We've got power stations asking for a wheeled inspection robot, about 60 a year, to take over the walking rounds in turbine halls and outdoor switchyards. It has to read gauges, find hot spots, listen for bad bearings and sniff for gas. The cameras must look all round and from straight down to straight up, get up to at least 1.25 m, and still pass under 1.3 m pipe runs when travelling. Aim should repeat within 10 mm at 5 m, or we can't compare readings. Leave 1 kg spare on the camera head for a customer's own sensor.

It goes through 800 mm doors, turns round in a 1.2 m aisle, clears 70 mm cable covers and does at least 1 m/s. Keep it under 110 kg. Six hours per charge at 160 W average, on 48 V to suit the sites' chargers, and it docks by itself. IP55, -10 to +40 °C. It must see an open pit in time to stop. One stop button kills everything that moves but keeps the pictures coming. If it dies in an aisle, people must be able to push or tow it clear, and a fitter must get the battery out with the robot standing on its wheels.

We're a small machine builder with two fitters. Aim for 20,000 euros each in parts and labour, and no more than 15,000 euros of tooling for the whole machine, so nothing that needs thousands of pieces to pay back.

**Design reasoning**

**1. What the floor asks of the wheels**

The 1.2 m aisle decides the steering. With a 470 mm wheelbase and wheels steered to 35°, the rear axle turns on a radius of 470/tan 35° = 670 mm. The outer tyre then sweeps more than 1 m from the centre, so a U-turn needs over 2 m. Four fixed, driven wheels turn on the spot. On a 590 mm track with 300 x 130 tyres they sweep 1.01 m and stand 720 mm wide.

The price is scrub. At 110 kg and a grip of 0.7, turning takes 0.7 x 1,079 N x 0.235 m = 177 N·m, or 22.6 N·m per wheel. A 200 W motor at 3,000 rpm gives 0.64 N·m; through 40:1 at 90 % that is 23 N·m, with 45 peak. Speed is 75 rpm, or 1.18 m/s.

**2. Wheel loads stay off the reducers**

Each wheel has its own 25 mm axle of 42CrMo4 in two 6205 bearings, 50 mm apart. A wheel carries 270 N and up to 190 N sideways in a turn, which loads the outer bearing with about 1 kN against its 14 kN rating. With a threefold vertical shock the axle sees 57 N·m: 57,000/1,534 mm³ = 37 MPa. Even tripled for the notch at its shoulder that is 111 MPa, against a fatigue strength of about 400 MPa when quenched and tempered. A slit steel sleeve brings the torque from the reducer, and the axle's own bearings carry the wheel. There is no suspension; the pneumatic tyres take up slight unevenness, and driving with one wheel lifted is to be tested.

**3. A low battery in a folded tub**

Six hours at 160 W is 960 Wh. A 48 V, 25 Ah pack holds 1,200 Wh and leaves a fifth for docking. It weighs 12.1 kg, so it lies flat at the bottom of a 4.76 mm aluminium tub. A pack reached from above would mean lifting the shell each time. Instead its tray comes down on two long screws and slides out under the belly: 83 mm of tray, with its drain grommets, under 89 mm of clearance. The lowest bolt heads stand 80 mm off the floor.

**4. A column that lowers**

A fixed mast with lenses at 1.25 m puts the head's lid at 1.325 m, which is too tall for the pipe runs. A 120 mm square mast therefore slides 300 mm in a 156 mm tube and takes the lenses from 1,088 to 1,388 mm.

Linear rails would run without play, but they need machined seats and protection from grit. Acetal pads run on plain extrusions and suit the price. Four are fixed; the four opposite each press with four 76 N springs, which takes up bow and wear. With the mast up the pad rows are 242 mm apart, so it stays on its fixed pads up to 304 N x 0.242 m = 73.6 N·m.

Pad friction is 8 x 304 N x 0.2 = 486 N, and the moving weight is about 170 N. A 60 W motor, a 10:1 reducer and a Tr18x4 screw give about 900 N at 20 mm/s; I rate the lift at 800 N.

**5. Aiming the cameras**

Two pods sit on one hollow shaft, either side of a drum that holds both drives. The customer's 1 kg, 119 mm from the tilt axis, needs 1.2 N·m. A NEMA 17 stepper alone gives 0.26 N·m. A planetary gearbox with 0.25° of play would miss by 22 mm at 5 m.

So each axis has a 2:1 belt and a 50:1 worm set, bought as a matched pair rated at 10 N·m. At an efficiency of 0.4 that is about 10 N·m at standstill, and it falls with speed: I rate pan at 4 N·m and 60°/s, tilt at 5 N·m and 40°/s. Each worm's bracket swings into mesh about a dowel, which leaves 0.03 mm at the teeth, 0.07° or 6 mm at 5 m. A lead angle of 3.6° locks the worm, so the head needs no brake. Pan turns on two 6008 bearings, tilt on two 6005. Absolute encoders read both wheels directly.

The customer's sensor hangs under a pod. Behind the pod, anything deeper than 21 mm would strike the screws that hold the head at full tilt. Under it, a box 110 mm long and 62 mm deep, below a 3 mm bracket, sweeps 129 mm about the tilt axis and passes 5 mm above them. Its middle hangs 86 mm from the axis, within the 119 mm reckoned above. The bracket is screwed to four M4 threads in the pod's back, 40 mm apart and blind, so that they let no water in.

**6. A skin that carries no chassis loads**

An injection mould for a shell 850 mm long would use up the whole tooling allowance. Folded sheet would need many sealed seams. Vacuum-formed ABS over one tool suits 60 a year, with 3° of draft on the skirt. Forming scatters by about 0.5 %, or 2.1 mm at the ends, and cold takes another 0.9 mm. The skirt therefore floats on 14 spacers, 5.5 mm clear of the deck's tabs. Lidar, column and charging contacts stand on the chassis.

**7. Stopping**

From 1.18 m/s, at a grip of 0.4 and after 50 ms, the robot stops in 236 mm. Four drop sensors, two at each end, watch the floor 350 mm ahead of where the tyres touch it. They conduct only while they see floor, so a broken lead also stops the robot.

The stop button opens the coil of one contactor that feeds all eight drives. Computer and cameras hang on its live side and run on. A key switch frees the wheel brakes for pushing, and two tow eyes are welded to the tail.

**8. Cables and weather**

A coiled cable climbs inside the mast to a slip ring under the head. Its foot is held on a standpipe, above the highest place of the lift's nut plate. The pods' leads run through the tilt shaft. A filter fan under a rear cowl blows through the body and out of two filters under the skirt.

**Making**

- Tub, deck, walls, brackets, tray and hoods: laser-cut 5052 sheet, bent where needed. Holes near bends are drilled afterwards.
- Column tube, mast, sleeve and pod bodies: 6063 extrusions with screw ports in their corners, so the ends need only tapping.
- Axles, hubs, housings, neck, cone and lid: turned. Bearing seats that must align are cut in one chucking.
- Head housing: sand-cast A356, then milled. Worm brackets, pod faces and nut plate: milled.
- Shell and nose band: vacuum formed. Shroud, collar and cowl: printed in ASA, with no tool.
- Seals and gaskets: cut from sheet.
- Bought: wheels, servo drives, lead screw, worm sets, bearings, cameras, lidar, battery and all electronics but our own controller board.

**Assembly and service**

1. Weld and coat the tub; fit drop sensors and charging contacts.
2. Hang the power units under the deck and screw it down.
3. Fit the axles, then the drives from below.
4. Build the column on the bench. Fit the electronics to the deck, then bolt the column through it to the tub.
5. Fit the lidar, lower the shell over the column, and close the rear panel.
6. Add sleeve, shroud and the finished head.
7. Fit the wheels, then the battery tray.

In service the head comes off with four screws and one plug. Worm wear is taken up with only the lid off.

**Check against the brief**

- Gauges, hot spots, bearings and gas: zoom and thermal cameras, microphone and gas detector are provided; what they pick up on a real round is to be tested.
- 800 mm door: met, 720 mm.
- 1.2 m aisle: met, 1.01 m.
- 1.3 m headroom: met, 1,163 mm with the pods level and 1,231 mm at their worst tilt.
- Lenses at 1.25 m: met, 1,388 mm.
- View: met in range, 360° of pan and ±90° of tilt; straight down, the robot's own roof is in the way. Whether a slanting view past it will do is a question for the buyer.
- Aim within 10 mm: to be tested. Each worm takes 6 mm, both together 8.5 mm; how far mast and tyres flex, and how exactly the robot returns to its place, must be worked out against the 1.5 mm left.
- 1 kg spare: met in torque, 1.2 N·m against 5 with the sensor's centre at a pod's face, and in fixing, by the threads in the pods' backs; missed in that the sensor has no free plug. A pod must get one; its socket and lead have to be worked out, and the head's supply has to be checked for the load.
- 110 kg: to be weighed. The budget is 80 kg, but I estimate about 92.
- 70 mm cable covers: met when they pass between the wheels, 80 mm; climbing over one is to be tested.
- 1 m/s: met, 1.18 m/s.
- Six hours on 48 V: met with a new battery. Age and cold eat into the docking reserve, and below 80 % of capacity into the six hours too, so the pack's capacity at -10 °C and the age for replacing it have to be worked out.
- Self-docking: contacts and charging circuit are provided; to be tested with the dock.
- IP55: to be tested.
- -10 to +40 °C: the shell's fits allow for the cold; heat inside the body is to be tested. The battery shouldn't be charged below 0 °C, so the dock belongs indoors. As the robot may come in frozen, the pack has a 100 W heating film fed by the dock, and its protection board blocks charging below 0 °C. From -10 to +5 °C it takes about 12.1 kg x 1 kJ/(kg·K) x 15 K = 182 kJ, or half an hour plus losses.
- Pit: met by calculation when driving straight, 236 mm against 350; to be tested on oily floors. Missed beside the robot, where no drop sensor looks while it turns on the spot. Each flank needs drop sensors too; their places and a safe turning speed have to be worked out.
- Stop button: met by the circuit for all eight drives; the cooling fan and the gas detector's pump run on. Either the buyer allows that, which is still to be asked, or they must be cut off too. A welded contactor would defeat the button; whether one is enough has to be worked out to ISO 13849-1.
- Pushing or towing: eyes and brake release are provided; the force to turn four 40:1 reducers backwards is to be tested. Missed with a flat battery, as the brakes then need a supply on the charging socket. Below 0 °C even that frees them only once the heating film has warmed the pack, since the current goes through its protection board. So the key switch must get a small reserve battery for the brakes alone; its size, place and charging have to be worked out.
- Battery out on its wheels: not shown. On a level floor 6 mm is spare with unloaded tyres; their sink under the robot has to be measured, and a least pressure laid down.
- Price and tooling: not costed; quotes and the two fitters' hours must be added up before release. The formed shell, printed covers and acetal pads serve them; the forming tools, four extrusion dies and a casting pattern count against the tooling.

Weak spots: with the centre of mass estimated at 400 mm, the robot tips at 235/400 = 0.59 g. Locked wheels on dry concrete can exceed that, and brakes of 1.3 N·m would lock them: 4 x 1.3 N·m x 40/0.9/0.15 m = 1,541 N, or 1.7 g at 92 kg. The wheel brakes therefore have 0.3 N·m, which makes 356 N or 0.39 g. At 110 kg that is 0.33 g, and they stop the robot in 274 mm, the motors' own inertia left out. The drivers' ramps must be set to the 0.4 g of the pit sum. Hard stops still need testing. The robot should drive with the column down, so the controller must be programmed to lock the wheel drives unless the lift is at its lower limit switch. The plastic shell gives no screening against a switchyard's field, so the shielding that the electronics need has to be worked out. Turning on the spot wears the tyres.

The model that follows doesn't have the plug for the customer's sensor, the drop sensors on the flanks or the reserve battery for the brakes yet. All three hold up its release.

design.py (build123d, millimetres) builds the pieces and their assembly, and ends with product, the parts list, where each made piece names the folder of its shop programs. Its other words: bodies: what moves as one, the first standing still; joins: how the copies of a body hold; joints: a tree, each at 0 in the pose drawn; stops: copies that meet at the end of a range; couples: gears, screws, belts and cables; rolls: how it runs on the floor; cables: drawn only; order: each copy with the way it comes from, and how far; show: about six seconds of the product at work; along: threaded on before the wire is fixed; yearly: how many are made in a year; spec: the ratings, loads, sizes and flows of such a product; drives: what moves each axis; tools: tool points with their payload; unit: two parts of one bought reducer or screw. Part 1 of 5:

FILE: design.py
"""Wheeled power plant inspection robot: four driven wheels, a lifting column and a pan-tilt head with two camera pods.

The nose points to -y. The origin lies on the floor amid the wheels.
"""

import functools
import math
from bisect import bisect

from build123d import *


def ring(count, circle, first=0):
    """Holes spaced evenly on a bolt circle."""
    turns = [math.radians(first + 360 * k / count) for k in range(count)]
    return [(circle / 2 * math.cos(t), circle / 2 * math.sin(t)) for t in turns]


def four(x, y):
    """Four holes at the corners of a rectangle."""
    return [(x, y), (-x, y), (-x, -y), (x, -y)]


def tan(degrees):
    return math.tan(math.radians(degrees))


# ---- Standards
PITCH = {3: 0.5, 4: 0.7, 5: 0.8, 6: 1, 8: 1.25, 10: 1.5}  # ISO metric coarse
CORE = {3: 2.5, 4: 3.3, 5: 4.2, 6: 5, 8: 6.8, 10: 8.5}
CLEAR = {3: 3.4, 4: 4.5, 5: 5.5, 6: 6.6, 8: 9, 10: 11}
COUNTERBORE = {3: 6.5, 4: 8, 5: 10, 6: 11}
CLINCH = {4: (5.4, 7.9, 2), 5: (6.4, 8.7, 2), 6: (8.7, 11, 4)}  # self-clinching nuts: shank, body, height
RIVET_NUTS = {4: (6, 9, 10, 4.5), 5: (7, 10, 14.5, 5.5)}  # hole, head, length, thread
RIVET_HEAD, FOAM_T = 1, 1.5  # a cover seats on its rivet nuts' heads, and so squeezes its foam gasket by a third
INSERT, WASHER, LARGE_WASHER = (5, 4, 8), (9, 4.3, 0.8), (15, 5.3, 1)  # heat-set M4, ISO 7089 M4, ISO 7093 M5: outside, bore, height
CORD, CORD_GROOVE = 2, (3.2, 1.5)  # O-rings in a face: cord; width and depth of the groove
PANEL_CORDS, PANEL_SQUEEZE = {12: 1.5, 16: 1, 19: 1, 22: 1.5}, 0.25  # O-rings under the heads of panel fittings, by their thread
KEYS = {5: (5, 3, 2.3), 8: (7, 4, 3.3)}  # DIN 6885 by width: height, depth in the shaft, depth in the hub
SHEET, THIN_SHEET, BEND_R = 3.04, 1.9, 4
LEAD_IN = 0.5
EDGE_BREAK = 0.3  # on cut edges that a hand meets
PILOT_PLAY = 0.05
SEAT_FIT, JOURNAL_FIT = 0.02, 0.01  # bearing seats in aluminium are N7, journals k6

# ---- Axes
TYRE_D, TYRE_W = 300, 130
TRACK, WHEELBASE = 590, 470
AXLE_Z = TYRE_D / 2
COLUMN_Y = 38
TILT_Z = 1088
POD_X = 138
STROKE = 300

# ---- Body shell
SHELL_WALL = 2.8  # the mean: forming thins the skirt to 1.4, so every fit is taken from the inner, tool side and none depends on the wall
SKIRT_Z, HIP_Z, ROOF_Z = 105, 335, 478
SKIRT_HALF, SKIRT_END, SKIRT_R = 212, 426, 45
SKIRT_DRAFT = 3
SHOULDER_LEAN, HIP_BLEND = 8, 120
LEDGE = [(-440, 234), (-372, 243), (-150, 345), (440, 408)]  # y, z: from the top of the nose up the flank
LEDGE_BLEND, LEDGE_EDGE, LEDGE_COVE = 80, 7, 4
CABIN = [(220, 196, 404, 46), (ROOF_Z + 6, 169, 396, 34)]  # z, half width, rear end, corner
PILLAR = [(-306, 200), (-300, 385), (-228, 500)]  # y, z: the front edge of each flank
PILLAR_EDGE, PILLAR_COVE, BROW_EDGE, ROOF_EDGE = 8, 5.5, 10, 7
BAND_Z, BAND_TOP, BAND_END, BAND_WALL = 248, 365, -324, 2
SNOUT = [(225, 172, -409, 84, 3), (BAND_TOP + 1, 167, -405, 82, 3), (ROOF_Z + 6, 155, -267, 24, 13)]  # z, half width, front, corner, bow
AXLE_NOTCH = 76
SHELL_SCREW_Z = 211
END_SCREWS_X = (-154, -67, 67, 154)
SIDE_SCREWS_Y = (-315, 30, 315)
SHELL_SPACER, END_SCREW_HOLE, SIDE_SCREW_HOLE = (7, 5.2, 10), 8.5, 10  # the screws clamp their spacers only; the skirt slides on these as it grows and shrinks
NOSE_RANGER_X, NOSE_RANGER_Z, BAND_RANGER_X, BAND_RANGER_Z = 127, 209, 106, 338
RANGER_D, RANGER_FACE, RANGER_L, RANGER_BODY = 19, 25, 14, 16
MICROPHONE_Z, MICROPHONE_D, MICROPHONE_L, MICROPHONE_FACE = 205, 8, 12, 13
STRIP_L, STRIP_W, STRIP_T, STRIP_Z, STRIP_PITCH = 158, 11, 4.76, 129, 17
STRIP_R, STRIP_GAP, STRIP_STUD = 2, 4, (32, 20)  # the strips stand on the tub, clear behind two slots in the nose; stud: x, length
CARRIER, CARRIER_RISE, CARRIER_SCREW_RISE = (136, 50, 6), 8, 24
STRIP_SLEEVE, STRIP_HOLE, STRIP_WASHER = (8, 4.3, CARRIER[2]), 8.5, (12, 4.3, 1)  # the nuts clamp metal only
TERMINAL, TERMINAL_REACH = (8, 4.3, 0.8), 14
ROOF_OPENING = (210, 210, 20)  # it passes over the shroud, and a flush collar on the column fills it
COLLAR_GAP, COLLAR_WALL, COLLAR_FLANGE, COLLAR_SEAL = 1.2, 3.2, (254, 7), (252, 6, 2)  # flange: width, thickness; seal: width, thickness, squeeze
GUTTER, GUTTER_DRAIN, DRAIN_HOSE_D, DRAIN_HOSE_AT = (238, 2), (38, 111), 6, (143, 398)  # width, depth under the seal; a hose drains it under the skirt
ROOF_SCREW_OUT, ROOF_SCREW_PITCH, ROOF_BOSS = 113.5, 76, 10
ROOF_SCREWS = ring(4, 2 * ROOF_SCREW_OUT) + four(ROOF_SCREW_OUT, ROOF_SCREW_PITCH) + four(ROOF_SCREW_PITCH, ROOF_SCREW_OUT)
STOP_AT, STOP_HOLE = (-116, 243), 22.3
AERIALS, AERIAL_HOLE, AERIAL_H = [(-138, 336), (-60, 368)], 12.2, 230
LIDAR_Y, LIDAR_Z, LIDAR_D = -208, 490, 109
LIDAR_BANDS = (18, 42, 20)  # base, window, cap
LIDAR_PINS = ring(2, 66)
HATCH_Z, HATCH, HATCH_OPENING = 322, (284, 136), (238, 92)
HATCH_SCREWS = four(132, 58) + four(44, 58)
FAN_AT, FAN_SCREWS, FAN_SLOTS = (-82, 12), four(25, 25), (5, 9, 40, 5)  # slots: count, pitch, length, width
FAN_DEPTH, FAN_BORE, FILTER_T = 20, 57, 5
COWL, COWL_DROP, COWL_WALL, COWL_MOUTH, COWL_BAFFLE = (80, 94, 20), 13, 2.4, 34, (46, -39)  # baffle: width, height from the fan's axis
ISOLATOR_AT, FITTING_HOLE, FITTING_FLANGE = (-12, 18), 22.3, 29
FITTINGS = {  # in the rear panel: place, length behind it, height
    "Main fuse holder": ((-12, -28), 48, 14), "Charging fuse holder": ((26, -28), 48, 14), "Charging socket": ((64, -28), 24, 12),
    "Brake release switch": ((32, 22), 40, 9), "Sounder": ((101, 22), 30, 5),
}
BUTTON_AT, BUTTON_HOLE, SOCKET_AT, SOCKET_HOLE = (66, 26), 19.2, (100, -28), 16.2
GAS_INLET_AT, GAS_INLET_HOLE, GAS_INLET_L = (84, -4), 12.2, 16

# ---- Chassis
BELLY_Z, TUB_HALF, TUB_END, TUB_TOP, TUB_FLANGE = 90, 190, 388, 224, 36
TUB_T, TUB_BEND_R = 4.76, 6
FLOOR_Z, DECK_Z, TRAY_Z = BELLY_Z + TUB_T, TUB_TOP + SHEET, BELLY_Z - RIVET_HEAD
BELLY_OPENING, TRAY = (306, 696, 12), (356, 750, 20)  # width, length, corner
TRAY_BOLTS, TRAY_HANGERS = [p for x, y in ((167, 60), (167, 180), (167, 300), (120, 363)) for p in four(x, y)], [(0, -363), (0, 363)]
TRAY_SCREWS, TRAY_HOLE, DRAINS = TRAY_BOLTS + TRAY_HANGERS, 6, [(0, -325), (0, 325)]
STUD_L, TRAY_STUD_L = 12, 15
WALL_Y, WALL_HOLE, WALL_HOLE_Z = 380, 20, 170  # end walls
VENT_X, VENT_DEPTH, WALL_SEAL = 100, 10, (12, 3, 1)  # seal: width, thickness, squeeze
SENSOR_CABLES = [(s * x, z, d) for x, z, d in ((6, 3, 3), (7, -2, 2.5)) for s in (-1, 1)]  # in the end walls' grommets: x, z, diameter
NOSE_CABLES, TAIL_CABLES = SENSOR_CABLES + [(s * x, z, d) for x, z, d in ((3, -6, 3.5), (1, 7, 1.4)) for s in (-1, 1)], [*SENSOR_CABLES, (0, -4, 4)]
BRACE_X, BRACE_W, BRACE_Z = 56, 20, (110, 168)  # the stirrups that carry the charging strips
EYE_X, EYE_T, EYE_AT, EYE_D, EYE_HOLE, EYE_TOP, EYE_NOTCH = 145, 7.94, (56, 114), 36, 18, 160, (14, 148)  # tow eyes; notch: width, top
# Each drop sensor looks out under the hem at the floor 350 ahead of a tyre, in the middle of its track. A stop from 1.18 m/s takes 236, at a grip of 0.4 and after 50 ms
DROP_X, DROP_Z, DROP_OUT, DROP_SLOPE, DROP_SPLAY = 170, 124, 26, 30, 35
DROP_SENSOR, DROP_SCREWS, DROP_CABLE_HOLE, DROP_LUG = (32, 20, 12), ring(2, 20), 8, [(-15, 0), (15, 0), (15, 25), (-4, 38), (-15, 38)]
DECK_END, DECK_R, TAB_W, TAB_Z, APRON_Z = 404, 20, 16, 200, 192
TAB_GAP = 5.5  # a side: the shell scatters by 0.5 %, 2.1, and shrinks by 0.9 at -10 C
BOLT_X, DECK_BOLTS_Y, FOOT_BOLTS_Y = 167, (-360, -180, COLUMN_Y, 180, 360), (-70, 70)
DECK_BOLTS = [(s * BOLT_X, y) for s in (-1, 1) for y in DECK_BOLTS_Y]
FOOT_BOLTS = [(s * BOLT_X, y) for s in (-1, 1) for y in FOOT_BOLTS_Y]
TUB_NUTS = DECK_BOLTS + [(x, y + COLUMN_Y) for x, y in FOOT_BOLTS]
MOTOR_WINDOW, LIFT_WINDOW, CABLE_WINDOW, CABLE_WINDOW_AT = (176, 76), 82, (80, 34), (100, 160)
BATTERY, BATTERY_NOTCH, PAD_T, PAD_SQUEEZE = (296, 388, 72), (72, 192), 3, 1  # it is lower than the belly is high, and notched round the lift's motor
CONNECTOR, CONNECTOR_AT, CONNECTOR_NOSE, CONNECTOR_LEADS_Z = (96, 30, 60, 5, 0), (124, 70, 90), (56, 18, 12), 26  # it mates as the tray is drawn up
STRAP_X, STRAP_W, STRAP_T, STRAP_R, STRAP_FOOT, STRAP_STUD_Y = 90, 24, 2.28, 2.5, 22, BATTERY[1] / 2 + 16
BRACKET_TOP, BRACKET_TIP, BRACKET_HALF, BRACKET_SPAN, BRACKET_FOOT, BRACKET_W = 468, 20, 75, 104, 28, 84  # lidar bracket
BRACKET_SCREWS, RISER_SCREWS, BRACKET_WINDOW = four(121, 28), four(34, 25), (48, 150, 16)
RISER = [(0, 0), (110, 0, 0.5), (110, ROOF_Z + 1 - BRACKET_TOP, 1), (94, ROOF_Z + 1 - BRACKET_TOP), (94, LIDAR_Z - BRACKET_TOP, 0.5), (0, LIDAR_Z - BRACKET_TOP)]
RISER_HOLE, RISER_RING, LIDAR_CABLE_AT, LIDAR_CABLE_D = 113, 76, (0, 24), 14
BOARD, BOARD_Y, BOARD_HOLES, STANDOFF_H = (150, 100, 1.6), -122, four(70, 45) + ring(2, 90, 90), 10
BOARD_PLUGS = {  # x, y, turn
    **{f"ranger {k + 1}": (x, -42, 0) for k, x in enumerate((-27, 27, -42, 42))}, "drop 1": (-56, -42, 0), "drop 2": (56, -42, 0), "computer": (-11, -42, 0), "dock": (12, -42, 0),
    "stop": (-54, 42, 0), "contactor": (-35, 42, 0), "release": (-15, 42, 0), "reset": (10, 42, 0), "sounder": (22, 42, 0), "fan": (36, 42, 0), "supply": (54, 42, 0),
    "left drives": (68, -29, 90), "battery": (68, -16, 90), "inertial": (68, 0, 90), "ranger 6": (68, 16, 90), "drop 4": (68, 30, 90),
    "right drives": (-68, -29, 90), "gas": (-68, -6, 90), "ranger 5": (-68, 16, 90), "drop 3": (-68, 30, 90),
}
# Bought units on two screws or studs each: length, width, height, sockets and fins, then their places
DRIVER, DRIVERS = (96, 66, 34, 7, 6), [(122, -112, -90), (-122, -112, 90), (126, 229, -90), (-126, 229, 90), (122, 327, -90)]
COMPUTER, COMPUTER_AT = (186, 104, 52, 4, 14), (0, -335, 0)
ROUTER, ROUTER_AT = (134, 76, 30, 7, 0), (0, 334, 180)
GAS_UNIT, GAS_AT = (96, 60, 42, 3, 0), (-120, 327, 90)
INERTIAL, INERTIAL_AT = (64, 40, 22, 1, 0), (0, 165, 0)
CONVERTER, CONVERTERS = (110, 70, 32, 5, 7), [(0, -122, 0), (-105, 30, 90)]
HEAD_CONVERTER, HEAD_CONVERTER_AT = (86, 44, 24, 2, 5), (70, -30, 180)
INJECTOR, INJECTOR_AT = (64, 40, 22, 3, 0), (-28, -40, 180)
DISTRIBUTOR, DISTRIBUTOR_AT = (130, 50, 48, 8, 0), (0, 302, 180)
DIODES, DIODES_AT = (96, 44, 24, 6, 0), (0, -306, 180)
SOCKET_INSET, SOCKET_DEPTH, PLUG, SMALL_PLUG = 9, 6, (9, 10), (7, 4)  # the plugs are 13 and 8 across their corners
UNIT_EAR = 12
DECK_UNITS = [*[(DRIVER, at) for at in DRIVERS], (COMPUTER, COMPUTER_AT), (ROUTER, ROUTER_AT), (GAS_UNIT, GAS_AT), (INERTIAL, INERTIAL_AT)]
HUNG_UNITS = [*[(CONVERTER, at) for at in CONVERTERS], (HEAD_CONVERTER, HEAD_CONVERTER_AT), (INJECTOR, INJECTOR_AT), (DISTRIBUTOR, DISTRIBUTOR_AT), (DIODES, DIODES_AT), (CONNECTOR, CONNECTOR_AT)]  # under the deck, sockets down

# ---- Wheel unit: z runs outward from the tub's wall. Outlines are (diameter, z, chamfer)
AXLE_BEARING = (25, 52, 15)  # 6205
AXLE_BEARINGS_Z = (12, 62)
AXLE_SEAL = (30, 47, 7)
WHEEL_Z = TRACK / 2 - TUB_HALF
HOUSING_BOLTS, HOUSING_FLANGE, BELL_FLANGE = ring(6, 82, 30), 6, 10
HOUSING_PILOT = 62
HOUSING = [(HOUSING_PILOT - PILOT_PLAY, -9, 1), (HOUSING_PILOT - PILOT_PLAY, 0), (96, 0, 0.5), (96, HOUSING_FLANGE, 0.5), (62, HOUSING_FLANGE), (62, 87.5, 1)]
HOUSING_BORE = [(52 - SEAT_FIT, -9, 1), (52 - SEAT_FIT, 77), (43, 77), (43, 80.2), (47, 80.2), (47, 87.5, 0.7)]
HOUSING_GROOVE = (55, 9.85, 12)  # DIN 472
DRIVE_SHAFT_D = 14
AXLE = [(DRIVE_SHAFT_D - 0.02, -24, 0.7), (DRIVE_SHAFT_D - 0.02, 1), (25, 1, 1.2), (25, 11.5), (25 + JOURNAL_FIT, 13), (25 + JOURNAL_FIT, 77),
        (30, 77, 0.8), (30, 90, 0.3), (24.98, 90), (24.98, 121, 0.7)]
AXLE_THREAD, AXLE_RELIEF = (25, 1.5, 1, 11), (22.8, 11, 13.5)  # M25 x 1.5 for a KM5 locknut
AXLE_KEYS = [(5, 20, -12), (8, 25, 105.5)]  # width, length, middle
AXLE_TAP = (10, 22)
SPACER = [(31, 0, 0.3), (31, 35, 0.3)]
SPACER_BORE = [(25.1, 0, 0.5), (25.1, 35, 0.5)]
RIM_DISC, RIM_SEAT, RIM_LIP, RIM_W, RIM_PILOT = 5, 127, 148, 100, 45
HUB_Z, HUB_FACE = 90, WHEEL_Z - RIM_DISC / 2
HUB = [(94, HUB_Z, 0.5), (94, HUB_FACE, 0.5), (RIM_PILOT - 0.1, HUB_FACE), (RIM_PILOT - 0.1, 122, 1)]
HUB_BORE = [(25, HUB_Z, 0.6), (25, 122, 0.5)]
WHEEL_BOLTS = ring(4, 76, 45)
DRIVE_FACE, DRIVE_PILOT, DRIVE_SCREWS = -58, 40, ring(4, 52, 45)  # 60 mm planetary reducer
BELL = [(68, DRIVE_FACE, 0.5), (68, -TUB_T - BELL_FLANGE), (96, -TUB_T - BELL_FLANGE, 0.5), (96, -TUB_T, 0.5)]
BELL_BORE = [(DRIVE_PILOT, DRIVE_FACE, 0.5), (DRIVE_PILOT, DRIVE_FACE + 6), (HOUSING_PILOT, DRIVE_FACE + 6), (HOUSING_PILOT, -TUB_T, 0.5)]
COUPLING = [(34, -51, 0.5), (34, 0, 0.5)]
COUPLING_BORE = [(DRIVE_SHAFT_D, -51, 0.5), (DRIVE_SHAFT_D, 0, 0.5)]
DRIVE_KEY_Z = -40
CLAMP_X, CLAMP_SEAT, CLAMP_SCREWS_Z, CLAMP_SLIT, CLAMP_WINDOW = -11.5, 6, (-36, -15), 1.6, 12.4  # the coupling's screws are reached through a window in the bell
TREAD_WAVES, TREAD_DEPTH = 20, 3

# ---- Column
FOOT, FOOT_NOTCH, FOOT_WINDOW = (366, 190, 12.7), (89, 110), (64, 26, 57)  # notch: depth, width; window: length, width, middle
FOOT_TOP = DECK_Z + FOOT[2]
TUBE, TUBE_WALL, TUBE_CHAMFER, TUBE_TOP, TUBE_PORT = 156, 3, 17, 922, 63.5
MAST, MAST_WALL, MAST_R, MAST_Z, MAST_TOP, MAST_PORT = 120, 2.5, 12, 339, 930, 51
SLEEVE, SLEEVE_WALL, SLEEVE_R, SLEEVE_Z, SLEEVE_PORT = 170, 2.5, 6, 604, 78.5
PORT_WALL = 3
PAD, PAD_SCREW_X, PADS_Z = (70, 40, 13.48), 22, (360, 902)
SHIM_T = 1.52  # chosen from 0.3 to 2.66: under the fixed pads to centre the mast on its screw, under the sprung ones to set their gap
SPRUNG_GAP, SPRUNG_TRAVEL, SPRUNG_LEAD_IN = 0.5, 1.2, 2  # the pads opposite float on posts, and take up the profiles' bow and wear
SPRUNG_PAD_T = PAD[2] - SPRUNG_GAP
# Four springs of 76 N press each. The raised mast stays on its fixed pads up to 73 N m, 0.75 g; the robot would tip at 0.6 g
PAD_SPRING, PAD_SPRINGS = (11, 1.4, 3.5, 17, 11), four(8, 10)  # outside, wire, coils, free and fitted length
PAD_POST = (6, 8, 10, 2)  # barrel, its length, head, its height. Posts and screws stay 3 under the face of a pad that is pressed home
SWITCH_X, SWITCHES_Z, SWITCH_SCREW_Z = 44, (405, 405 + STROKE), 8
WIPER_T, SEAL_SQUEEZE, SKIRT_SEAL_T, SKIRT_SEAL_REACH = 3, 1.2, 6, 2.5  # the lips reach past the shell's scatter
CABLE_AT, HEAD_CABLE_D = (-32, 32), 5.5  # the coiled cable
PIPE, PIPE_AT, PIPE_TOP, PIPE_HOLE = (19.05, 1.6), (-45, 33), MAST_Z + STROKE + 11, 24  # a standpipe holds the coil's foot above the nut plate's highest place; the plug passes it
PIPE_SEAT, PIPE_DECK_HOLE, SWITCH_GROMMET_Z = 19.2, 22, 265
PIPE_BUSH = (PIPE[0] - 2 * PIPE[1], 10, 20, 5)  # hole, length in it, flange, its height
HEAD_SOCKET, HEAD_PLUG, HEAD_PLUG_THREAD = (16, 14), (15, 38), (12, 8)  # M12, Y-coded, under the slip ring: diameters and lengths
CLIP_AT, CLIP_OFF = (4, 846), 5  # it holds the coil's top to the mast's wall: y, z
MAGNET = (6, 3)
LIFT_PILOT, LIFT_SCREWS = 32, ring(4, 44, 45)
STAND_SCREWS, COVER_SCREWS = ring(4, 62), ring(4, 42, 45)
LIFT_BEARING, LIFT_BEARING_Z = (12, 32, 10), 282  # 7201
STAND_TOP = LIFT_BEARING_Z + 2 * LIFT_BEARING[2]
STAND = [(LIFT_PILOT - PILOT_PLAY, FOOT_TOP - 3, 0.5), (LIFT_PILOT - PILOT_PLAY, FOOT_TOP), (74, FOOT_TOP, 0.5), (74, FOOT_TOP + 8, 0.5), (52, FOOT_TOP + 8), (52, STAND_TOP - 0.2, 0.5)]
STAND_BORE = [(27, FOOT_TOP - 3, 0.3), (27, LIFT_BEARING_Z), (32, LIFT_BEARING_Z), (32, STAND_TOP - 0.2, 0.5)]
STAND_WINDOW = (20, 262)  # diameter, height
COVER = [(52, STAND_TOP, 0.3), (52, STAND_TOP + 5, 0.5)]
COVER_BORE = [(22, STAND_TOP, 0.3), (22, STAND_TOP + 5, 0.3)]
LEAD_SCREW_D, THRUST_RING = 18, (18, 12, 1.2)  # Tr18 x 4, whose core is 13.5; DIN 988
BUFFER = (26, 19, 12)  # outside, bore, height
NUT_Z, NUT_FLANGE, NUT_BODY, NUT_H, NUT_SCREWS = STAND_TOP + 5 + BUFFER[2], (48, 10), 28, 40, ring(4, 38)
NUT_PLATE_T = MAST_Z - NUT_Z - NUT_FLANGE[1]
STEADY_Z = NUT_Z + NUT_H + STROKE + BUFFER[2]
STEADY = [(27.6, 0, 0.5), (27.6, 12, 1)]
STEADY_BORE = [(10, 0, 0.3), (10, 12, 0.3)]
GUARD = (31.75, 1.8, 355)  # outside, wall, length
CAP, CAP_T, CAP_R, CAP_HOLE, FLANGE_RING = 180, 12, 12, 100, 108
CAP_POCKET = (116, 18, 8, 71)  # underneath, between mast and sleeve: length, width, depth, middle
CAP_TOP = MAST_TOP + CAP_T
SHROUD = [(778, 100, 16), (806, 103, 18), (948, 94, 16)]  # z, half width, corner
SHROUD_WALL, SHROUD_OPENING, SHROUD_EDGE = 3, 164, 4
SHROUD_NOTCH = (86, 848, 888)  # x, from z, to z
SHROUD_SCREWS = four(86, 46)

# ---- Pan base and head housing: about the pan axis, at their true heights
PLATE, PLATE_R, PLATE_TOP, PLATE_BOLTS = 162, 10, 950, four(69, 69)
CONE_PILOT, PILOT_H, CONE_RING = 134, 2, 152
CONE_SCREWS, SPINDLE_SCREWS, SLIP_RING_SCREWS = ring(4, 144, 45), ring(4, 62, 45), ring(3, 36, 90)
PAN_SEAL, PAN_SEAL_Z = (80, 100, 10), 995
TONGUE, TONGUE_GROOVE = (105, 112, 1010), (6.35, 5)  # the cone's tongue stands in a groove of the neck, whose rim is a drip skirt: bore, outside, top; width, depth
PAN_SEAL_TOP = PAN_SEAL_Z + PAN_SEAL[2]
CONE = [(168, PLATE_TOP, 0.5), (168, PLATE_TOP + 6), (116, 1004), (TONGUE[1], 1004.7), (TONGUE[1], TONGUE[2], 0.5)]
CONE_BORE = [(CONE_PILOT, PLATE_TOP, 0.5), (CONE_PILOT, 978), (120, 991), (94, 991), (94, PAN_SEAL_Z), (PAN_SEAL[1], PAN_SEAL_Z), (PAN_SEAL[1], PAN_SEAL_TOP, 0.7), (TONGUE[0], PAN_SEAL_TOP), (TONGUE[0], TONGUE[2], 0.5)]
CONE_DRAINS = [(3, CONE[0][0], CONE_PILOT, 953.6), (2, TONGUE[1], TONGUE[0], 1006.1)]  # to the rear, from under and over the seal: drill, outside, bore, height
CONE_PLUG_Z, CONE_PLUG_TURN = 970, 15  # a screw in the front plugs the hole by which the lower drain is blown clear
PAN_BEARING, PAN_BEARINGS_Z = (40, 68, 15), (967, 1005)  # 6008
SPINDLE_Z, SPINDLE_PILOT, WHEEL_BORE = PLATE_TOP + PILOT_H, 48, 30
PAN_WORM_Z, WHEEL_W, WHEEL_HUB = 1051, 10, (40, 9)
WHEEL_BACK = WHEEL_W / 2 + WHEEL_HUB[1]
SPINDLE = [(SPINDLE_PILOT - PILOT_PLAY, SPINDLE_Z - 3, 0.5), (SPINDLE_PILOT - PILOT_PLAY, SPINDLE_Z), (76, SPINDLE_Z, 0.5), (76, SPINDLE_Z + 9, 0.5), (46, SPINDLE_Z + 9), (46, PAN_BEARINGS_Z[0], 0.3),
           (40 + JOURNAL_FIT, PAN_BEARINGS_Z[0]), (40 + JOURNAL_FIT, 1026, 0.8), (36, 1026), (36, PAN_WORM_Z - WHEEL_BACK, 0.3), (WHEEL_BORE - 0.02, PAN_WORM_Z - WHEEL_BACK), (WHEEL_BORE - 0.02, PAN_WORM_Z + WHEEL_W / 2, 0.5)]
SPINDLE_BORE = [(23, SPINDLE_Z - 3, 0.5), (23, 990), (16, 990), (16, PAN_WORM_Z + WHEEL_W / 2, 1)]
SPINDLE_GROOVE = (37.5, 1020, 1021.85)  # DIN 471
WHEEL_KEY = (5, 14, -4.5)  # width, length, middle from the wheel's teeth
NECK_Z, NECK_TOP = 1006, 1023
NECK = [(80, 964, 1.5), (80, NECK_Z), (118, NECK_Z, 0.5), (118, NECK_TOP, 0.5)]
NECK_BORE = [(62, 964, 0.5), (62, PAN_BEARINGS_Z[0] - 0.1), (68 - SEAT_FIT, PAN_BEARINGS_Z[0] - 0.1), (68 - SEAT_FIT, NECK_TOP, 0.7)]
PAN_SPACER = [(67.8, 0, 0.3), (67.8, 23, 0.3)]
PAN_SPACER_BORE = [(60, 0, 0.3), (60, 23, 0.3)]
INNER_SPACER = [(46, 0, 0.3), (46, 23, 0.3)]
INNER_SPACER_BORE = [(40.2, 0, 0.5), (40.2, 23, 0.5)]
SEALING_WASHER = (7, 4.1, 1)
NECK_SCREWS, NECK_COUNTERBORE = ring(4, 90), 8
SPIGOT_D = 67.85  # in the neck's bearing seat
DRUM_R, DRUM_Z, DRUM_TOP, DRUM_FOOT_R = 77, 1046, 1132, 60
ROOM_R, ROOM_HALF, ROOM_Z, SEAT_D, SEAT_Z, FLOOR_HOLE = 71.5, 60, 1038, 124, 1036, 56
RIM_D, RIM_H, LID_DEPTH = 148, 2.2, 3  # the lid seats on the drum's shoulder, and leaves 0.8 for its gasket
BOSS_D, BOSS_X, BOSS_SCREWS = 104, 78, ring(4, 66, 45)
BOSS_CORD, BOSS_RECESS = 1.5, (49.4, 2)  # for an O-ring on each seal cap's spigot
LID_SCREWS, LID_SCREW_Z = four(66, 14), 1138.5
LID = [(2 * DRUM_R, DRUM_TOP, 0.5), (2 * DRUM_R, DRUM_TOP + 4), (92, 1160), (50, 1163), (0, 1163)]
LID_BORE = [(RIM_D, DRUM_TOP, 0.5), (RIM_D, DRUM_TOP + LID_DEPTH), (118, DRUM_TOP + LID_DEPTH), (118, 1144), (84, 1157), (0, 1157)]
# Cased boards in head and pods: base and case (width, length, middle), screws, sockets, and how many of these take the large plug
HEAD_DRIVER = ((64, 44, (27, 8)), (54, 44, (32, 8)), ring(2, 18, 90), [(23, 22), (35, 8), (11, 22), (47, 22), (35, 22), (11, 8), (11, -5)], 5)
POD_CONTROLLER = ((64, 44, (0, 0)), (46, 44, (0, 0)), ring(2, 56), [(-14, 0), (0, 0), (14, 0)], 0)
MODULE_H = 12

# ---- Worm drives: z along the worm, the wheel toward +x, the stepper toward -y
MODULE, WHEEL_TEETH, WORM_D, WORM_L, BACKLASH = 1, 50, 16, 20, 0.03  # 0.07 degrees at the wheel
LEAD_ANGLE = math.degrees(math.asin(MODULE / WORM_D))
WORM_LEAD = math.pi * MODULE / math.cos(math.radians(LEAD_ANGLE))
WHEEL_D = MODULE * WHEEL_TEETH / math.cos(math.radians(LEAD_ANGLE))
WORM_CENTRES = (WORM_D + WHEEL_D) / 2
WHEEL_OUTSIDE, ENCODER_RING = WHEEL_D + 3 * MODULE, (44, 36, 3)  # DIN 3975
WORM_BEARING, WORM_FLANGE, WORM_SEAT = (8, 19, 6), (22, 1.5), 18.99  # F698 in a K7 seat
CHEEK_IN, CHEEK_OUT, CHEEK_R = 17, 25, 12
WORM_SHOULDER = CHEEK_OUT + WORM_FLANGE[1] - WORM_BEARING[2]
WORM = [(8, -31.5, 0.4), (8, 0.2 - WORM_SHOULDER), (10.5, 0.2 - WORM_SHOULDER, 0.3), (10.5, -WORM_L / 2), (WORM_D + 2 * MODULE, -WORM_L / 2, 1), (WORM_D + 2 * MODULE, WORM_L / 2, 1), (10.5, WORM_L / 2),
        (10.5, WORM_SHOULDER, 0.3), (8, WORM_SHOULDER), (8, 44, 0.4)]
WORM_CLIP_Z = CHEEK_OUT + WORM_FLANGE[1]
WORM_GROOVE = (7.6, WORM_CLIP_Z - 0.1, WORM_CLIP_Z + 0.8)  # DIN 471; a locknut at the other end takes all end play out of the bearings
WORM_FLAT = (3.5, 28.5, 35)  # from the axis, from z, to z
PULLEY_Z, PULLEY_TEETH, BELT_TEETH, BELT_CENTRES = 28, (40, 20), 70, 39.48  # GT2, 140 long
STEPPER_X = -8
STEPPER_Y = -math.sqrt(BELT_CENTRES**2 - STEPPER_X**2)
STEPPER_SCREWS, STEPPER_PILOT = four(15.5, 15.5), 22  # NEMA 17
STEPPER_SLOT, STEPPER_HOLE = (4.8, 3.2), 24  # the stepper slides to tension its belt
WEB = (-17, -11)
READER_SCREWS = [(-14, 6.5), (-14, -6.5)]  # y, z
TILT_WORM_X = 31
PLATE_END, PLATE_SIDE = STEPPER_Y - 20, STEPPER_X - 20
PAN_SOLE_T, PAN_SOLE_RELIEF, TILT_SOLE_T = 3.42, 61, 8
PAN_FOOT, TILT_FOOT = PAN_WORM_Z - SEAT_Z - PAN_SOLE_T, TILT_Z - SEAT_Z
PAN_HEEL, PAN_FOOT_SCREWS = -17, [(-13, 21), (-13, -21)]  # x, z
PAN_SOLE = [(-27, -52), (23, -52), (47, -28), (47, -23), (43, -19), (-18, -19), (-24, -13), (-37, -13), (-37, -21), (-27, -31)]  # about the pan axis
TILT_SOLE = [(15, PLATE_END), (15, 20), (4, 20), (-9, 10), (-22, -4), (PLATE_SIDE, -21), (PLATE_SIDE, PLATE_END)]
TILT_RELIEF = (8.5, 6, -30)  # the room for the pan's wheel ends here
# Two screws clamp each sole to the floor. With the lid off a straight key reaches them from above, and their holes let the worm come 0.2 nearer
PAN_CLAMPS, TILT_FOOT_SCREWS, CLAMP_HOLE = [(-31, -19), (42, -25)], [(-17.5, -6), (10, 15)], 5
PAN_PIVOT, TILT_PIVOT, PIVOT_PIN = (-5, 21), (0, -14), (3, 12, 3)  # each bracket swings into mesh about a dowel: diameter, length, height above the floor
TILT_CLAMPS = [(TILT_WORM_X + y, WORM_CENTRES - x) for x, y in TILT_FOOT_SCREWS]
SOLE_SCREWS = [(-z, x - WORM_CENTRES) for x, z in PAN_FOOT_SCREWS]
FLOOR_PINS = [(-PAN_PIVOT[1], PAN_PIVOT[0] - WORM_CENTRES), (TILT_WORM_X + TILT_PIVOT[1], WORM_CENTRES - TILT_PIVOT[0])]

# ---- Tilt shaft: z along the tilt axis
TILT_BEARING, TILT_BEARING_X, TILT_SEAL = (25, 47, 12), 62, (25, 40, 7)  # 6005
SHAFT_END, SHAFT_BORE, SHAFT_CABLE_Z = 111, 12, -50
SHAFT_BUSH = (11.5, 6, 15, 3)  # the pods' leads go through the shaft with their small plugs on; a split bush then closes round them
TILT_JOURNAL, SHAFT_TIP, JOURNAL_END = TILT_BEARING[0] + JOURNAL_FIT, 24.98, TILT_BEARING_X + TILT_BEARING[2] + 1
SHAFT = [(SHAFT_TIP, -SHAFT_END, 1), (SHAFT_TIP, -JOURNAL_END), (TILT_JOURNAL, -JOURNAL_END), (TILT_JOURNAL, -TILT_BEARING_X),
         (WHEEL_BORE - 0.02, -TILT_BEARING_X, 0.5), (WHEEL_BORE - 0.02, TILT_WORM_X + WHEEL_BACK), (34, TILT_WORM_X + WHEEL_BACK, 0.3), (34, 56, 0.5), (30, 56),
         (30, TILT_BEARING_X, 0.3), (TILT_JOURNAL, TILT_BEARING_X), (TILT_JOURNAL, JOURNAL_END), (SHAFT_TIP, JOURNAL_END), (SHAFT_TIP, SHAFT_END, 1)]
POD_KEY = (5, 14, 94.5)
TILT_STOP, STOP_ARM_X, STOP_FLAT, STOP_ARM, STOP_PIN, STOP_PIN_R = 93, 51, 16, (10, 5.3, 16), (5, 30), 30  # an arm on the shaft meets two pins in the housing
STOP_PIN_TURN = math.radians(TILT_STOP) + math.asin((STOP_ARM[0] + STOP_PIN[0]) / 2 / STOP_PIN_R)
STOP_PINS = [(s * STOP_PIN_R * math.sin(STOP_PIN_TURN), -STOP_PIN_R * math.cos(STOP_PIN_TURN)) for s in (-1, 1)]
SEAL_CAP_X = 84.5
SEAL_CAP = [(47 - PILOT_PLAY, TILT_BEARING_X + 12.1, 0.5), (47 - PILOT_PLAY, BOSS_X), (BOSS_D, BOSS_X, 0.3), (BOSS_D, SEAL_CAP_X, 1.5)]
SEAL_CAP_BORE = [(36, TILT_BEARING_X + 12.1, 0.3), (36, SEAL_CAP_X - 7.3), (40, SEAL_CAP_X - 7.3), (40, SEAL_CAP_X, 0.5)]

# ---- Pods
POD, POD_L, POD_R, POD_WALL, POD_PORT = 104, 214, 14, 4, 43
POD_THIN_WALL = 2.5  # outside and below, where no screw bears
POD_HUB_D, POD_HUB_SCREWS, POD_HUB_SCREW_X, POD_HUB_FLAT = 38, ring(4, 51, 45), 104, (18, 98)
POD_INSIDE = POD_X - POD / 2 + POD_WALL
POD_HUB = [(POD_HUB_D - PILOT_PLAY, SEAL_CAP_X + 1, 0.5), (POD_HUB_D - PILOT_PLAY, POD_INSIDE), (62, POD_INSIDE, 0.3), (62, POD_INSIDE + 6.5, 0.3), (POD_HUB_D, POD_INSIDE + 6.5), (POD_HUB_D, SHAFT_END + 0.5, 0.3)]
POD_HUB_BORE = [(25, SEAL_CAP_X + 1, 0.5), (25, SHAFT_END + 0.5, 0.3)]
FACE_T, FACE_SPIGOT, FACE_EDGE, GASKET_T = 6, (95, 4), 1, 1
FACE_Y = POD_L / 2 + 0.8 + FACE_T  # the gasket is squeezed to 0.8
SENSOR_MOUNT = four(20, 20)  # in each pod's back, for the bracket of a customer's sensor
ZOOM_WINDOW, THERMAL_WINDOW, WINDOW_T, WINDOW_LEDGE = 58, 50, 3, 3
LIGHT_SENSOR_AT, LIGHT_SENSOR_D = (-19, 39), 5
WIPER_AT, WIPER_BUSH, WIPER_ELBOW, WIPER_W, LEAF_T, WIPER_Z = (21, -35), 8, 17, 4, 0.76, 7.5
BLADE_Y, BLADE_L, BLADE_Z, BLADE_BACK = 40, 53, 5.5, 3.2  # the blade's middle and length; heights of the arm's tip and the rubber's back
WIPER_CRANK = [(0, WIPER_Z), (10, WIPER_Z), (26, BLADE_Z), (BLADE_Y + 4, BLADE_Z)]  # y, z
WIPER_SWEEP, WIPER_PRESS, WIPER_FREE = 95, 0.1, 2.5  # the arm is bent so many degrees further than it sits, and presses with 1 N
CAMERA_H, CAMERA_SCREWS = 56, [(0, -35), (0, -70)]  # x, z
SLED_W, SLED_L, SLED_TOP, SLED_R, SLED_SCREWS = 28, 72, 45, 3.5, [(-8, 40), (8, 40)]
HOOD_L, HOOD_R, HOOD_OUT, HOOD_IN, HOOD_DROP, HOOD_GAP, HOOD_SCREW_Y = 256, 18, 60, 50, 30, 10, 97


# ======== Sketches and features that several pieces share
UP, DOWN = (Align.CENTER, Align.CENTER, Align.MIN), (Align.CENTER, Align.CENTER, Align.MAX)


def chamfered(outline):
    """The corners (radius, z) of a turned outline, with its chamfers. An outline begins and ends on an end face."""
    points = []
    for k, (d, z, *size) in enumerate(outline):
        here = Vector(d / 2, z)
        if not size:
            points.append(here)
            continue
        for j in (k - 1, k + 1):
            way = (Vector(outline[j][0] / 2, outline[j][1]) - here).normalized() if 0 <= j < len(outline) else Vector(-1, 0)
            points.append(here + way * size[0])
    return [(p.X, p.Y) for p in points]


def bore_chamfered(bore):
    """The same for a bore, whose mouths open outward."""
    return [(-r, z) for r, z in chamfered([(-d, *rest) for d, *rest in bore])]


def turned(outside, bore=None, grooves=()):
    """Half the section of a turned piece. Grooves are (root diameter, from z, to z), cut from the outside, or from the bore if a fourth value says so."""
    inner = bore_chamfered(bore) if bore else [(0, outside[0][1]), (0, outside[-1][1])]
    with BuildSketch() as half:
        with BuildLine():
            Polyline(*dict.fromkeys(chamfered(outside) + inner[::-1]), close=True)
        make_face()
        for d, low, high, *inside in grooves:
            with Locations((d / 2, low)):
                Rectangle(3, high - low, align=(Align.MAX if inside else Align.MIN, Align.MIN), mode=Mode.SUBTRACT)
    return Plane.XZ * half.sketch


def strip(points, thickness, radius):
    """The section of bent sheet: the points lie on one face, and the metal is to the left of their way."""
    points = [Vector(p) for p in points]
    ways = [(b - a).normalized() for a, b in zip(points, points[1:])]
    left = [Vector(-w.Y, w.X) for w in ways]
    far = [p + (a + b) * (thickness / (1 + a.dot(b))) for p, a, b in zip(points, [left[0], *left], [*left, left[-1]])]
    with BuildSketch() as section:
        with BuildLine():
            Polyline(*points, *far[::-1], close=True)
        make_face()
        for near, other, a, b in zip(points[1:], far[1:], ways, ways[1:]):
            inside, outside = (other, near) if a.cross(b).Z > 0 else (near, other)
            fillet(section.vertices().sort_by_distance(outside)[0], radius + thickness)
            fillet(section.vertices().sort_by_distance(inside)[0], radius)
    return section.sketch


def facing(origin, normal, across=None):
    """A face to drill from: its normal points out of the piece."""
    return Plane(origin, across or ((1, 0, 0) if abs(Vector(normal).normalized().X) < 0.9 else (0, 1, 0)), normal)


def level(z):
    return Plane.XY.offset(z)


def under(z):
    """The underside at z, with x and y as seen from above."""
    return [Pos(0, 0, z), Rot(180, 0, 0)]


def spots(on, points):
    """The places of holes on a face."""
    first, last = on if isinstance(on, list) else (Location(on) if isinstance(on, Plane) else on, Location())
    return [first * Pos(*p) * last for p in points]


def drill(on, points, d, depth):
    with Locations(*spots(on, points)):
        Cylinder(d / 2, depth, align=DOWN)


def hole(on, points, d, depth):
    with Locations(*spots(on, points)):
        Cylinder(d / 2, depth, align=DOWN, mode=Mode.SUBTRACT)


def tapped(on, points, size, depth):
    """Blind threads, drilled three pitches deeper."""
    hole(on, points, size, depth)
    hole(on, points, CORE[size], depth + 3 * PITCH[size])


def counterbored(on, points, size, sunk, depth):
    hole(on, points, CLEAR[size], depth)
    hole(on, points, COUNTERBORE[size], sunk)


def countersunk(on, points, size, depth):
    """For ISO 10642 heads, 2.24 d across."""
    hole(on, points, CLEAR[size], depth)
    with Locations(*spots(on, points)):
        Cone(size / 2, 1.12 * size, 0.62 * size, align=DOWN, mode=Mode.SUBTRACT)


def cord_groove(bore, z):
    """The groove for an O-ring of that bore, in a face that looks up at z."""
    with BuildSketch() as section:
        with Locations(((bore + CORD) / 2, z)):
            Rectangle(*CORD_GROOVE, align=(Align.CENTER, Align.MAX))
    revolve(Plane.XZ * section.sketch, Axis.Z, mode=Mode.SUBTRACT)


def vent(at, z, thickness):
    """The slots and screw holes for a 60 mm filter frame, in a sheet whose top is at z."""
    count, pitch, length, width = FAN_SLOTS
    with BuildSketch() as slots:
        with Locations(at), GridLocations(0, pitch, 1, count):
            SlotOverall(length, width)
    extrude(level(z) * slots.sketch, amount=thickness, dir=(0, 0, -1), mode=Mode.SUBTRACT)
    hole(level(z), [(at[0] + x, at[1] + y) for x, y in FAN_SCREWS], CLEAR[4], thickness)


def keyseat(shaft_d, width, length, middle):
    """A round-ended seat on the +x side of a shaft along z."""
    with BuildSketch() as seat:
        with Locations((0, middle)):
            SlotOverall(length, width, rotation=90)
    extrude(Plane.YZ.offset(shaft_d / 2 - KEYS[width][1]) * seat.sketch, amount=KEYS[width][0], dir=(1, 0, 0), mode=Mode.SUBTRACT)


def keyway(bore, width, low, high):
    """A broached keyway on the +x side of a bore along z."""
    with Locations((0, 0, low)):
        Box(bore / 2 + KEYS[width][2], width, high - low, align=(Align.MIN, Align.CENTER, Align.MIN), mode=Mode.SUBTRACT)


def rounded(width, length, radius, z=0, centre=(0, 0)):
    with BuildSketch() as plan:
        with Locations(centre):
            RectangleRounded(width, length, radius)
    return level(z) * plan.sketch


def foam_gasket(outline, opening, screws, size):
    """A gasket under a cover, clear of the rivet nuts' heads."""
    with BuildPart() as gasket:
        with BuildSketch():
            RectangleRounded(*outline)
            RectangleRounded(*opening, mode=Mode.SUBTRACT)
        extrude(amount=FOAM_T)
        hole(level(FOAM_T), screws, RIVET_NUTS[size][1] + 1, FOAM_T)
    return gasket.part


def ears(size, at):
    """The two screws or studs of a bought unit that stands at (x, y, angle)."""
    return [(at[0] + x, at[1] + y) for x, y in ring(2, size[0] - UNIT_EAR, at[2])]


# ======== Body shell
def skirt(z):
    """How far the skirt has leaned in at a height."""
    return (z - SKIRT_Z) * tan(SKIRT_DRAFT)


def on_skirt(way, along, z, inset=0):
    """A place on the flat of the skirt that looks along way (x, y)."""
    normal = Vector(*way, tan(SKIRT_DRAFT)).normalized()
    at = Vector(way[0] * (SKIRT_HALF - skirt(z)), along, z) if way[0] else Vector(along, way[1] * (SKIRT_END - skirt(z)), z)
    return Location(Plane(at - normal * inset, (-way[1], way[0], 0), normal))


NOSE, TAIL = (0, -1), (0, 1)
HATCH_AT = on_skirt(TAIL, 0, HATCH_Z)
END_SCREWS, SIDE_SCREWS = [(way, x) for way in (NOSE, TAIL) for x in END_SCREWS_X], [((s, 0), y) for s in (-1, 1) for y in SIDE_SCREWS_Y]
SHELL_SCREWS = END_SCREWS + SIDE_SCREWS
TAB_FACE = (SHELL_WALL + TAB_GAP) * math.cos(math.radians(SKIRT_DRAFT))  # from the skin to the deck's tabs and aprons
STRIP_BACK = SHELL_WALL + STRIP_GAP + STRIP_T
STRIPS_AT = on_skirt(NOSE, 0, STRIP_Z, STRIP_BACK)
STRIP_STUDS, CARRIER_SCREWS = four(STRIP_STUD[0], STRIP_PITCH / 2), [(s * BRACE_X, CARRIER_SCREW_RISE) for s in (-1, 1)]
MICROPHONE_PORT = on_skirt(NOSE, 0, MICROPHONE_Z)
MICROPHONE_AT = MICROPHONE_PORT * Pos(0, 0, -TAB_FACE)
NOSE_RANGERS = [on_skirt(NOSE, s * NOSE_RANGER_X, NOSE_RANGER_Z, TAB_FACE) for s in (-1, 1)]
TAIL_RANGERS = [on_skirt(TAIL, s * NOSE_RANGER_X, NOSE_RANGER_Z, TAB_FACE) for s in (-1, 1)]


def snout_plan(z, half, front, corner, bow, inset=0, lean=1):
    """A level section of the snout: a bowed front between two round corners."""
    half, front, corner = half - inset, front + inset * lean, corner - inset * (1 + lean) / 2
    turn = 2 * math.atan(bow / (half - corner))
    tip = (half - corner + corner * math.sin(turn), front + bow + corner * (1 - math.cos(turn)))
    flank = (half, front + bow + corner)
    with BuildSketch() as plan:
        with BuildLine():
            Polyline((-half, flank[1]), (-half, -200), (half, -200), flank)
            RadiusArc(flank, tip, corner)
            TangentArc(tip, (-tip[0], tip[1]), tangent=(-math.cos(turn), -math.sin(turn)))
            RadiusArc((-tip[0], tip[1]), (-half, flank[1]), corner)
        make_face()
    return level(z) * plan.sketch


def snout_row(z):
    """The snout's row at any height of the band."""
    low, high = SNOUT[:2]
    return [a + (b - a) * (z - low[0]) / (high[0] - low[0]) for a, b in zip(low, high)]


def on_band(x, z):
    """A place on the red band's round corner."""
    _, half, front, corner, bow = snout_row(z)
    across, radius = abs(x) - half + corner, corner + BAND_WALL
    ahead = math.sqrt(radius**2 - across**2)
    normal = Vector(math.copysign(across, x), -ahead, radius * (SNOUT[1][2] - SNOUT[0][2]) / (SNOUT[1][0] - SNOUT[0][0]))
    return Location(Plane((x, front + bow + corner - ahead, z), (ahead, normal.X, 0), normal))


BAND_RANGERS = [on_band(s * BAND_RANGER_X, BAND_RANGER_Z) for s in (-1, 1)]
RANGERS = NOSE_RANGERS + BAND_RANGERS + TAIL_RANGERS


def side_view(outline, blend, inset):
    """An outline in y and z, with its first corners rounded."""
    with BuildSketch() as view:
        with BuildLine():
            Polyline(*outline, close=True)
        make_face()
        fillet([view.vertices().sort_by_distance((*p, 0))[0] for p in outline[1:-3]], blend)
        if inset:
            offset(amount=-inset, kind=Kind.INTERSECTION)
    return Plane.YZ * view.sketch


def creases(solid, *bodies):
    """The edges where the bodies of a union meet."""
    old = [e @ 0.5 for body in bodies for e in body.edges()]
    return [e for e in solid.edges() if all(body.shell().distance_to(e @ 0.5) < 0.05 for body in bodies) and all(((e @ 0.5) - p).length > 0.05 for p in old)]

@functools.cache
def hull(inset, low=SKIRT_Z):
    """The solid body inside the shell's skin, or inset by its wall."""
    with BuildPart() as lower:  # nose, skirt and ledge
        leans = [(skirt(low), low), (skirt(HIP_Z), HIP_Z), (skirt(HIP_Z) + (ROOF_Z - HIP_Z) * tan(SHOULDER_LEAN), ROOF_Z)]
        with BuildSketch(Plane.XZ) as front:
            Polygon(*[(side * (SKIRT_HALF - lean - inset), z) for side in (1, -1) for lean, z in leans[::side]], align=None)
            fillet(front.vertices().group_by(Axis.Y)[1], HIP_BLEND - inset)
        extrude(amount=SKIRT_END + 10, both=True)
        with BuildSketch(Plane.YZ):
            Polygon(*[(end * (SKIRT_END - skirt(z) - inset), z) for end in (1, -1) for z in (low, ROOF_Z)[::end]], align=None)
        extrude(amount=SKIRT_HALF + 10, both=True, mode=Mode.INTERSECT)
        fillet([e for e in lower.edges() if e.bounding_box().size.Z > 1], SKIRT_R - inset)
        extrude(side_view([*LEDGE, (LEDGE[-1][0], 0), (LEDGE[0][0], 0)], LEDGE_BLEND, inset), amount=SKIRT_HALF + 20, both=True, mode=Mode.INTERSECT)
        top = [f for f in lower.faces() if f.normal_at().Z > 0.5]
        fillet([e for f in top for e in f.edges() if sum(e in g.edges() for g in top) == 1], LEDGE_EDGE - inset)
    with BuildPart() as cabin:  # the flanks above the ledge
        loft([rounded(2 * (half - inset), 2 * (end - inset), corner - inset, z) for z, half, end, corner in CABIN], ruled=True)
        extrude(side_view([*PILLAR, (LEDGE[-1][0], PILLAR[-1][1]), (LEDGE[-1][0], PILLAR[0][1])], LEDGE_BLEND, inset), amount=SKIRT_HALF, both=True, mode=Mode.INTERSECT)
        fillet([e for e in cabin.edges() if e.bounding_box().max.Y < 0 and abs(e.center().X) > 100], PILLAR_EDGE - inset)
    with BuildPart() as snout:
        foot, brow, crown = SNOUT
        loft([snout_plan(*foot, inset), snout_plan(*snout_row(brow[0] - 0.45 * inset), inset), snout_plan(*crown, inset, 1.55)], ruled=True)
        fillet([e for e in snout.edges().filter_by_position(Axis.Z, BAND_TOP - 2, BAND_TOP + 2) if e.center().Y < -201], BROW_EDGE - inset)
    with BuildPart() as upper:
        add([cabin.part, snout.part])
        split(bisect_by=level(ROOF_Z - inset), keep=Keep.BOTTOM)
        split(bisect_by=level(foot[0] + 2))
        fillet([e for e in creases(upper, cabin.part, snout.part) if e.bounding_box().size.Z > 0.1], PILLAR_COVE + inset)
        fillet(upper.faces().sort_by(Axis.Z)[-1].edges(), ROOF_EDGE - inset)
    with BuildPart() as body:
        add([lower.part, upper.part])
        fillet(creases(body, lower.part, upper.part), LEDGE_COVE + inset)
    return body.part


def tube_plan(grow=0):
    """The outline of the fixed column."""
    with BuildSketch() as plan:
        Rectangle(TUBE + 2 * grow, TUBE + 2 * grow)
        chamfer(plan.vertices(), TUBE_CHAMFER + 2 * grow * tan(22.5) / math.sqrt(2))
        fillet(plan.vertices(), 5 + grow)
    return plan.sketch


def axle_notch(y):
    with BuildSketch() as notch:
        with Locations((y, AXLE_Z - AXLE_NOTCH / 2)):
            SlotCenterToCenter(AXLE_NOTCH, AXLE_NOTCH, rotation=90)
    return Plane.YZ * notch.sketch


def eye_notch(x):
    width, top = EYE_NOTCH
    with BuildSketch() as notch:
        with Locations((x, SKIRT_Z)):
            SlotOverall(2 * (top - SKIRT_Z), width, rotation=90)
    return Plane.XZ * notch.sketch


def strip_slot(side):
    return Plane.XZ * rounded(STRIP_L, STRIP_W, STRIP_R, centre=(0, STRIP_Z + side * STRIP_PITCH / 2))


def make_body_shell():
    """Nothing is fixed to it below the deck, so it passes the skirt seal smoothly."""
    with BuildPart() as shell:
        add(hull(0))
        add(hull(SHELL_WALL, SKIRT_Z - 5), mode=Mode.SUBTRACT)
        extrude(rounded(*ROOF_OPENING, ROOF_Z, (0, COLUMN_Y)), amount=2 * SHELL_WALL, dir=(0, 0, -1), mode=Mode.SUBTRACT)
        for points, d in (([(0, LIDAR_Y)], RISER_HOLE), ([STOP_AT], STOP_HOLE), (AERIALS, AERIAL_HOLE)):
            hole(level(ROOF_Z + 1), points, d, 3 * SHELL_WALL)
        for y in (-WHEELBASE / 2, WHEELBASE / 2):
            extrude(axle_notch(y), amount=SKIRT_HALF + 1, both=True, mode=Mode.SUBTRACT)
        extrude(level(HATCH_Z).rotated((90, 0, 0)) * rounded(*HATCH_OPENING, 10), amount=SKIRT_END, dir=(0, 1, 0), mode=Mode.SUBTRACT)
        for x in (-EYE_X, EYE_X):
            extrude(eye_notch(x), amount=SKIRT_END + 1, dir=(0, 1, 0), mode=Mode.SUBTRACT)
        for side in (-1, 1):
            extrude(strip_slot(side), amount=SKIRT_END + 1, dir=(0, -1, 0), mode=Mode.SUBTRACT)
        for at, points, d in shell_holes():
            hole(at * Pos(0, 0, 1), points, d, 4 * SHELL_WALL)
    return shell.part


def shell_holes():
    """The holes that are drilled square to the shell's skin: face, points, diameter."""
    centre = [(0, 0)]
    return [*[(on_skirt(*at, SHELL_SCREW_Z), centre, END_SCREW_HOLE if at in END_SCREWS else SIDE_SCREW_HOLE) for at in SHELL_SCREWS],
            *[(at, centre, RANGER_D) for at in BAND_RANGERS], *[(at * Pos(0, 0, TAB_FACE), centre, RANGER_FACE) for at in NOSE_RANGERS + TAIL_RANGERS],
            (MICROPHONE_PORT, centre, MICROPHONE_FACE), (HATCH_AT, HATCH_SCREWS, RIVET_NUTS[4][0]), (Pos(0, COLUMN_Y, ROOF_Z), ROOF_SCREWS, CLEAR[5])]


def band_form(inset, low, high):
    with BuildPart() as form:
        loft([snout_plan(*snout_row(z), inset) for z in (low, high)], ruled=True)
    return form.part


BAND_SLOPE = (LEDGE[2][1] - LEDGE[1][1]) / (LEDGE[2][0] - LEDGE[1][0])
BAND_EDGE = [(y, LEDGE[1][1] + 5 + (y - LEDGE[1][0]) * BAND_SLOPE) for y in (LEDGE[1][0] - 6, BAND_END + 6)]  # its ends climb with the ledge


def make_nose_band():
    with BuildPart() as band:
        add(band_form(-BAND_WALL, BAND_Z, BAND_TOP))
        add(band_form(-0.1, BAND_Z - 1, BAND_TOP + 1), mode=Mode.SUBTRACT)
        split(bisect_by=Plane.XZ.offset(-BAND_END))
        with BuildSketch(Plane.YZ):
            Polygon(BAND_EDGE[0], (BAND_EDGE[1][0], BAND_EDGE[0][1]), BAND_EDGE[1], align=None)
        extrude(amount=SKIRT_HALF, both=True, mode=Mode.SUBTRACT)
        for at in BAND_RANGERS:
            hole(at * Pos(0, 0, 1), [(0, 0)], RANGER_D, 4 * BAND_WALL)
    return band.part


def make_rear_panel():
    fittings = [ISOLATOR_AT, *[at for at, _, _ in FITTINGS.values()]]
    with BuildPart() as panel:
        extrude(rounded(*HATCH, 10), amount=SHEET)
        vent(FAN_AT, SHEET, SHEET)
        for points, d in ((HATCH_SCREWS, CLEAR[5]), (fittings, FITTING_HOLE), ([BUTTON_AT], BUTTON_HOLE), ([SOCKET_AT], SOCKET_HOLE), ([GAS_INLET_AT], GAS_INLET_HOLE)):
            hole(level(SHEET), points, d, SHEET)
    return panel.part


def make_inlet_cowl():
    """Air comes in from below and round a baffle; rain and jets don't."""
    width, height, depth = COWL
    room, middle = depth - COWL_WALL, (0, -COWL_DROP)
    with BuildPart() as cowl:
        extrude(rounded(width, height, 6, centre=middle), amount=depth)
        chamfer(cowl.faces().sort_by(Axis.Z)[-1].edges(), 1)
        with BuildSketch():
            add(rounded(width - 2 * COWL_WALL, height - 2 * COWL_WALL, 6 - COWL_WALL, centre=middle))
            with Locations((0, -COWL_DROP - height / 2)):
                Rectangle(COWL_MOUTH, 4 * COWL_WALL)
            with Locations((0, COWL_BAFFLE[1])):
                SlotOverall(COWL_BAFFLE[0], COWL_WALL, mode=Mode.SUBTRACT)
            with Locations(*FAN_SCREWS):
                Circle(CLEAR[4] / 2 + COWL_WALL, mode=Mode.SUBTRACT)
        extrude(amount=room, mode=Mode.SUBTRACT)
        hole(level(depth), FAN_SCREWS, CLEAR[4], depth)
    return cowl.part


def make_panel_gasket():
    return foam_gasket((*HATCH, 10), (*HATCH_OPENING, 10), HATCH_SCREWS, 4)


def make_charging_strip():
    with BuildPart() as bar:
        extrude(rounded(STRIP_L, STRIP_W, STRIP_R), amount=STRIP_T)
        hole(level(STRIP_T), ring(2, 2 * STRIP_STUD[0]), 4, STRIP_T)  # for flush studs
    return bar.part


def make_strip_carrier():
    with BuildPart() as carrier:
        extrude(rounded(*CARRIER[:2], 4, centre=(0, CARRIER_RISE)), amount=CARRIER[2])
        hole(level(CARRIER[2]), STRIP_STUDS, STRIP_HOLE, CARRIER[2])
        hole(level(CARRIER[2]), CARRIER_SCREWS, CLEAR[5], CARRIER[2])
    return carrier.part


COLLAR_Z = ROOF_Z - SHELL_WALL - COLLAR_SEAL[1] + COLLAR_SEAL[2]
